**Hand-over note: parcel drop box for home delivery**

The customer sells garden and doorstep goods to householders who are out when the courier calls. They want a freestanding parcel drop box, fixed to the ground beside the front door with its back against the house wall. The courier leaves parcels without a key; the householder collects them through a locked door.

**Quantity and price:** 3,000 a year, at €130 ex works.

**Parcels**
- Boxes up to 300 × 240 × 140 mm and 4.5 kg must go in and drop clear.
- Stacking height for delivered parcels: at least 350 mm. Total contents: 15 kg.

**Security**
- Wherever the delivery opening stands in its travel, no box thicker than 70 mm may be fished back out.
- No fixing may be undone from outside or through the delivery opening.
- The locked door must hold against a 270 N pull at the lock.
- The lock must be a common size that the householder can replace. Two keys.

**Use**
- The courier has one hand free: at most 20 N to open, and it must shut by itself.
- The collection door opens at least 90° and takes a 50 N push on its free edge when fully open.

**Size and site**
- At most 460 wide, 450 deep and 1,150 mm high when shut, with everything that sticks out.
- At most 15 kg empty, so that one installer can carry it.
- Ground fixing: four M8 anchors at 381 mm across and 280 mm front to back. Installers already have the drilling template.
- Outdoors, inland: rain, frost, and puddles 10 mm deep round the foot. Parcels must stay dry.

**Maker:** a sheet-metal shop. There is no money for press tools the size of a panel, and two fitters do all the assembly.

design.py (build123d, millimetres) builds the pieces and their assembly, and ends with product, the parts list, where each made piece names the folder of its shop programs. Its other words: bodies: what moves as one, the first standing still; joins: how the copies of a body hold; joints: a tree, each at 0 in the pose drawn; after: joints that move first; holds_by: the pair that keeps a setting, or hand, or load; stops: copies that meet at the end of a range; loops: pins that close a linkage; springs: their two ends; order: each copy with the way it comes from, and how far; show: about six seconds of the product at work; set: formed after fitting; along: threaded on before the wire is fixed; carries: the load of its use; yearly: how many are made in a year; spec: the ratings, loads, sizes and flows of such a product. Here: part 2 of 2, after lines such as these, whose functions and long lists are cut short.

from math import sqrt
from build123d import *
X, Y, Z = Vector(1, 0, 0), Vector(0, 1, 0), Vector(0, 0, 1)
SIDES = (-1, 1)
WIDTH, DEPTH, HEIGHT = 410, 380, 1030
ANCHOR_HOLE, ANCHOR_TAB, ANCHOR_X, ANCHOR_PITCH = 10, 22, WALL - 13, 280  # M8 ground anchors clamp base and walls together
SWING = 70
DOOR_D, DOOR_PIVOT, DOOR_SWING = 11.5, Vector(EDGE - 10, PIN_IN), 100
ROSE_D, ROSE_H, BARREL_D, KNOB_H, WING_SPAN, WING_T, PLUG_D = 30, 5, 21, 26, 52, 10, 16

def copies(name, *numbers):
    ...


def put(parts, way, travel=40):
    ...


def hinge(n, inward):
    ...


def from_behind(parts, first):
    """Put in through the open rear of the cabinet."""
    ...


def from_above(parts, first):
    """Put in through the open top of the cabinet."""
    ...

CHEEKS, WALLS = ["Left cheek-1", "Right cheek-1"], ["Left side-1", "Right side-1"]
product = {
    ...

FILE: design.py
    "stops": [
        {"joint": "flap", "at": 0, "between": ["Hood-1", "Buffer-3"]},
        {"joint": "flap", "at": SWING, "between": ["Buffer-5", "Left side-1"]},
        {"joint": "door", "at": 0, "between": ["Door-1", "Buffer-1"]},
        {"joint": "door", "at": DOOR_SWING, "between": ["Stay track-1", "Spacer-6"]},
        {"joint": "lock", "at": 0, "between": ["Wing knob-1", "Lock housing-1"]},
        {"joint": "lock", "at": 90, "between": ["Wing knob-1", "Lock housing-1"]},
    ],
    # The cabinet is built lying on its left side, and closed by the roof.
    "order": [
        {"group": "base", "steps": [{"put": ["Base-1"]}, put(["Floor rib-1", *copies("Foot", 1, 2, 3, 4)], -Z)]},
        {"group": "rear", "steps": [{"put": ["Rear panel-1"]}, put(copies("Weld stud", *range(5, 13)), -Y)]},
        {"group": "roof", "steps": [{"put": ["Roof-1"]}, put(["Header-1", *copies("Weld stud", 13, 14, 15, 16)], -Z, 60),
                                    {"put": copies("Buffer", 3, 4), "path": [-10 * Y, -40 * Z]}]},
        {"group": "strike", "steps": [{"put": ["Wall rib-1"]}, put(["Strike-1"], -Y)]},
        {"group": "left", "steps": [{"put": ["Left side-1"]}, put(["@strike", *copies("Weld stud", 1, 2)], X, 60), {"put": ["Bracket-1"], "path": [-30 * Y, 60 * X]},
                                    put(copies("Rivet nut", 1, 2), X), put(copies("Buffer", 1, 2), -Y)]},
        {"group": "right", "steps": [{"put": ["Right side-1"]}, put(copies("Weld stud", 3, 4), -X), {"put": ["Bracket-2"], "path": [-30 * Y, -60 * X]},
                                     put(copies("Rivet nut", 3, 4), -X)]},
        {"group": "baffle", "steps": [{"put": ["Baffle-1"]}, hinge(3, X), hinge(4, -X), put(copies("Buffer", 7, 8), Y)]},
        {"group": "hopper", "steps": [
            {"put": ["Flap-1"]}, hinge(1, X), hinge(2, -X), put(["Tray-1", "Hood-1"], Y, 80), put(CHEEKS, Y, 300),
            *[{"put": [f"Cheek washer-{n}"], "path": [-s * 10 * X, 100 * Y]} for s, n in zip(SIDES, (1, 2))],
            {"put": copies("Buffer", 5, 6), "path": [10 * Y.rotate(Axis.X, 180 - SWING), 400 * Z]}, put(["@baffle"], Y),
            *[step for s, n in zip(SIDES, (1, 2)) for step in (
                put([f"Spacer-{n}", f"Baffle washer-{n}"], s * X), put([f"Link rod-{n}"], s * X), put([f"Link washer-{n}", f"Spacer-{n + 2}"], s * X),
                {"put": [f"Link washer-{n + 2}"], "path": [-s * 5 * X, 40 * Y]},
                put(copies("Link rivet", n, n + 2), s * X), put(copies("Side washer", n, n + 2), s * X))]]},
        {"group": "stiffener", "steps": [{"put": ["Stiffener-1"]}, put(["Lock bush-1"], -Y)]},
        {"group": "door", "steps": [{"put": ["Door-1"]}, put(["Stay track-1"], Y), put(["@stiffener"], Y), put(["Collared pin-1"], Z), hinge(5, Z),
                                    put(["Lock housing-1", "Wing knob-1", "Key plug-1"], -Y), put(["Lock nut-1"], Y)]},
        {"group": "stay", "steps": [{"put": ["Stay-1"]}, put(["Clinch stud-1"], Z)]},
        {"group": "rail", "steps": [{"put": ["Rail-1"]}, *[put([part], -Z) for part in ("Stay washer-1", "@stay", "Spacer-5", "Stay screw-1")],
                                    *[put([part], Z, 110) for part in ("Stay washer-2", "Stay nut-1")]]},
        {"put": ["@left"]},
        put(["@base"], X),
        put(["Door washer-1"], Z),
        {"put": ["@door"], "path": [15 * Z, -60 * Y]},
        {"put": ["@rail"], "path": [20 * Z, -60 * Y]},
        from_behind(copies("Rail screw", 1, 2), [40 * X]),
        *[from_behind([part], [-100 * Z]) for part in ("Spacer-6", "Stay washer-3", "Stay nut-2")],
        *[from_behind([part], []) for part in ("Cam-1", "Cam washer-1", "Cam screw-1")],
        put(["@hopper"], X, 60),
        put(["@right"], X, 60),
        from_behind(copies("Rail screw", 3, 4), [-40 * X, -12 * Z, 60 * Y, -300 * Z]),
        *[{"put": copies(name, n, n + 1), "path": [-s * 60 * X, -40 * Z]} for s, n in zip(SIDES, (1, 3)) for name in ("Stud washer", "Flange nut")],
        put(["@rear"], Y),
        *[from_above(copies("Stud washer", *range(4 + n, 13, 2)), [-30 * Y, -s * 60 * X]) for s, n in zip(SIDES, (1, 2))],
        *[from_above([*copies("Flange nut", 4 + n, 6 + n, 8 + n), f"Shear nut-{n}"], [-30 * Y, -s * 60 * X]) for s, n in zip(SIDES, (1, 2))],
        *[from_above([f"Spring-{n}"], [-s * 40 * X]) for s, n in zip(SIDES, (1, 2))],
        put(["@roof"], Z, 60),
        # The roof's washers and nuts go in through the open flap.
        *[{"put": parts, "path": [-15 * Z, -s * 60 * X, -55 * Z, -400 * Y]} for s, n in zip(SIDES, (3, 5))
          for parts in (copies("Stud washer", n + 10, n + 11), copies("Shear nut", n, n + 1))],
    ],
    # It stands by itself, and is bolted down in use; the four anchors and two keys packed with it are left out
    "carries": [{"on": ["Base-1"], "newtons": 200}, {"on": ["Tray-1"], "newtons": 50}],
    "spec": {"size": [WIDTH, DEPTH + KNOB_H, HEIGHT], "grams": 13400, "mates": [["Base-1", f"holes {pitch:g}"] for pitch in (2 * ANCHOR_X, ANCHOR_PITCH)],
             "loads": [{"on": "Wing knob-1", "newtons": 270, "way": -Y}]},
    "show": [
        {"move": {"flap": SWING}, "seconds": 1.5},
        {"move": {"flap": 0}, "seconds": 1.3},
        {"move": {"lock": 90}, "seconds": 0.6},
        {"move": {"door": DOOR_SWING}, "seconds": 1.3},
        {"move": {"door": 0}, "seconds": 1},
        {"move": {"lock": 0}, "seconds": 0.5},
    ],
}
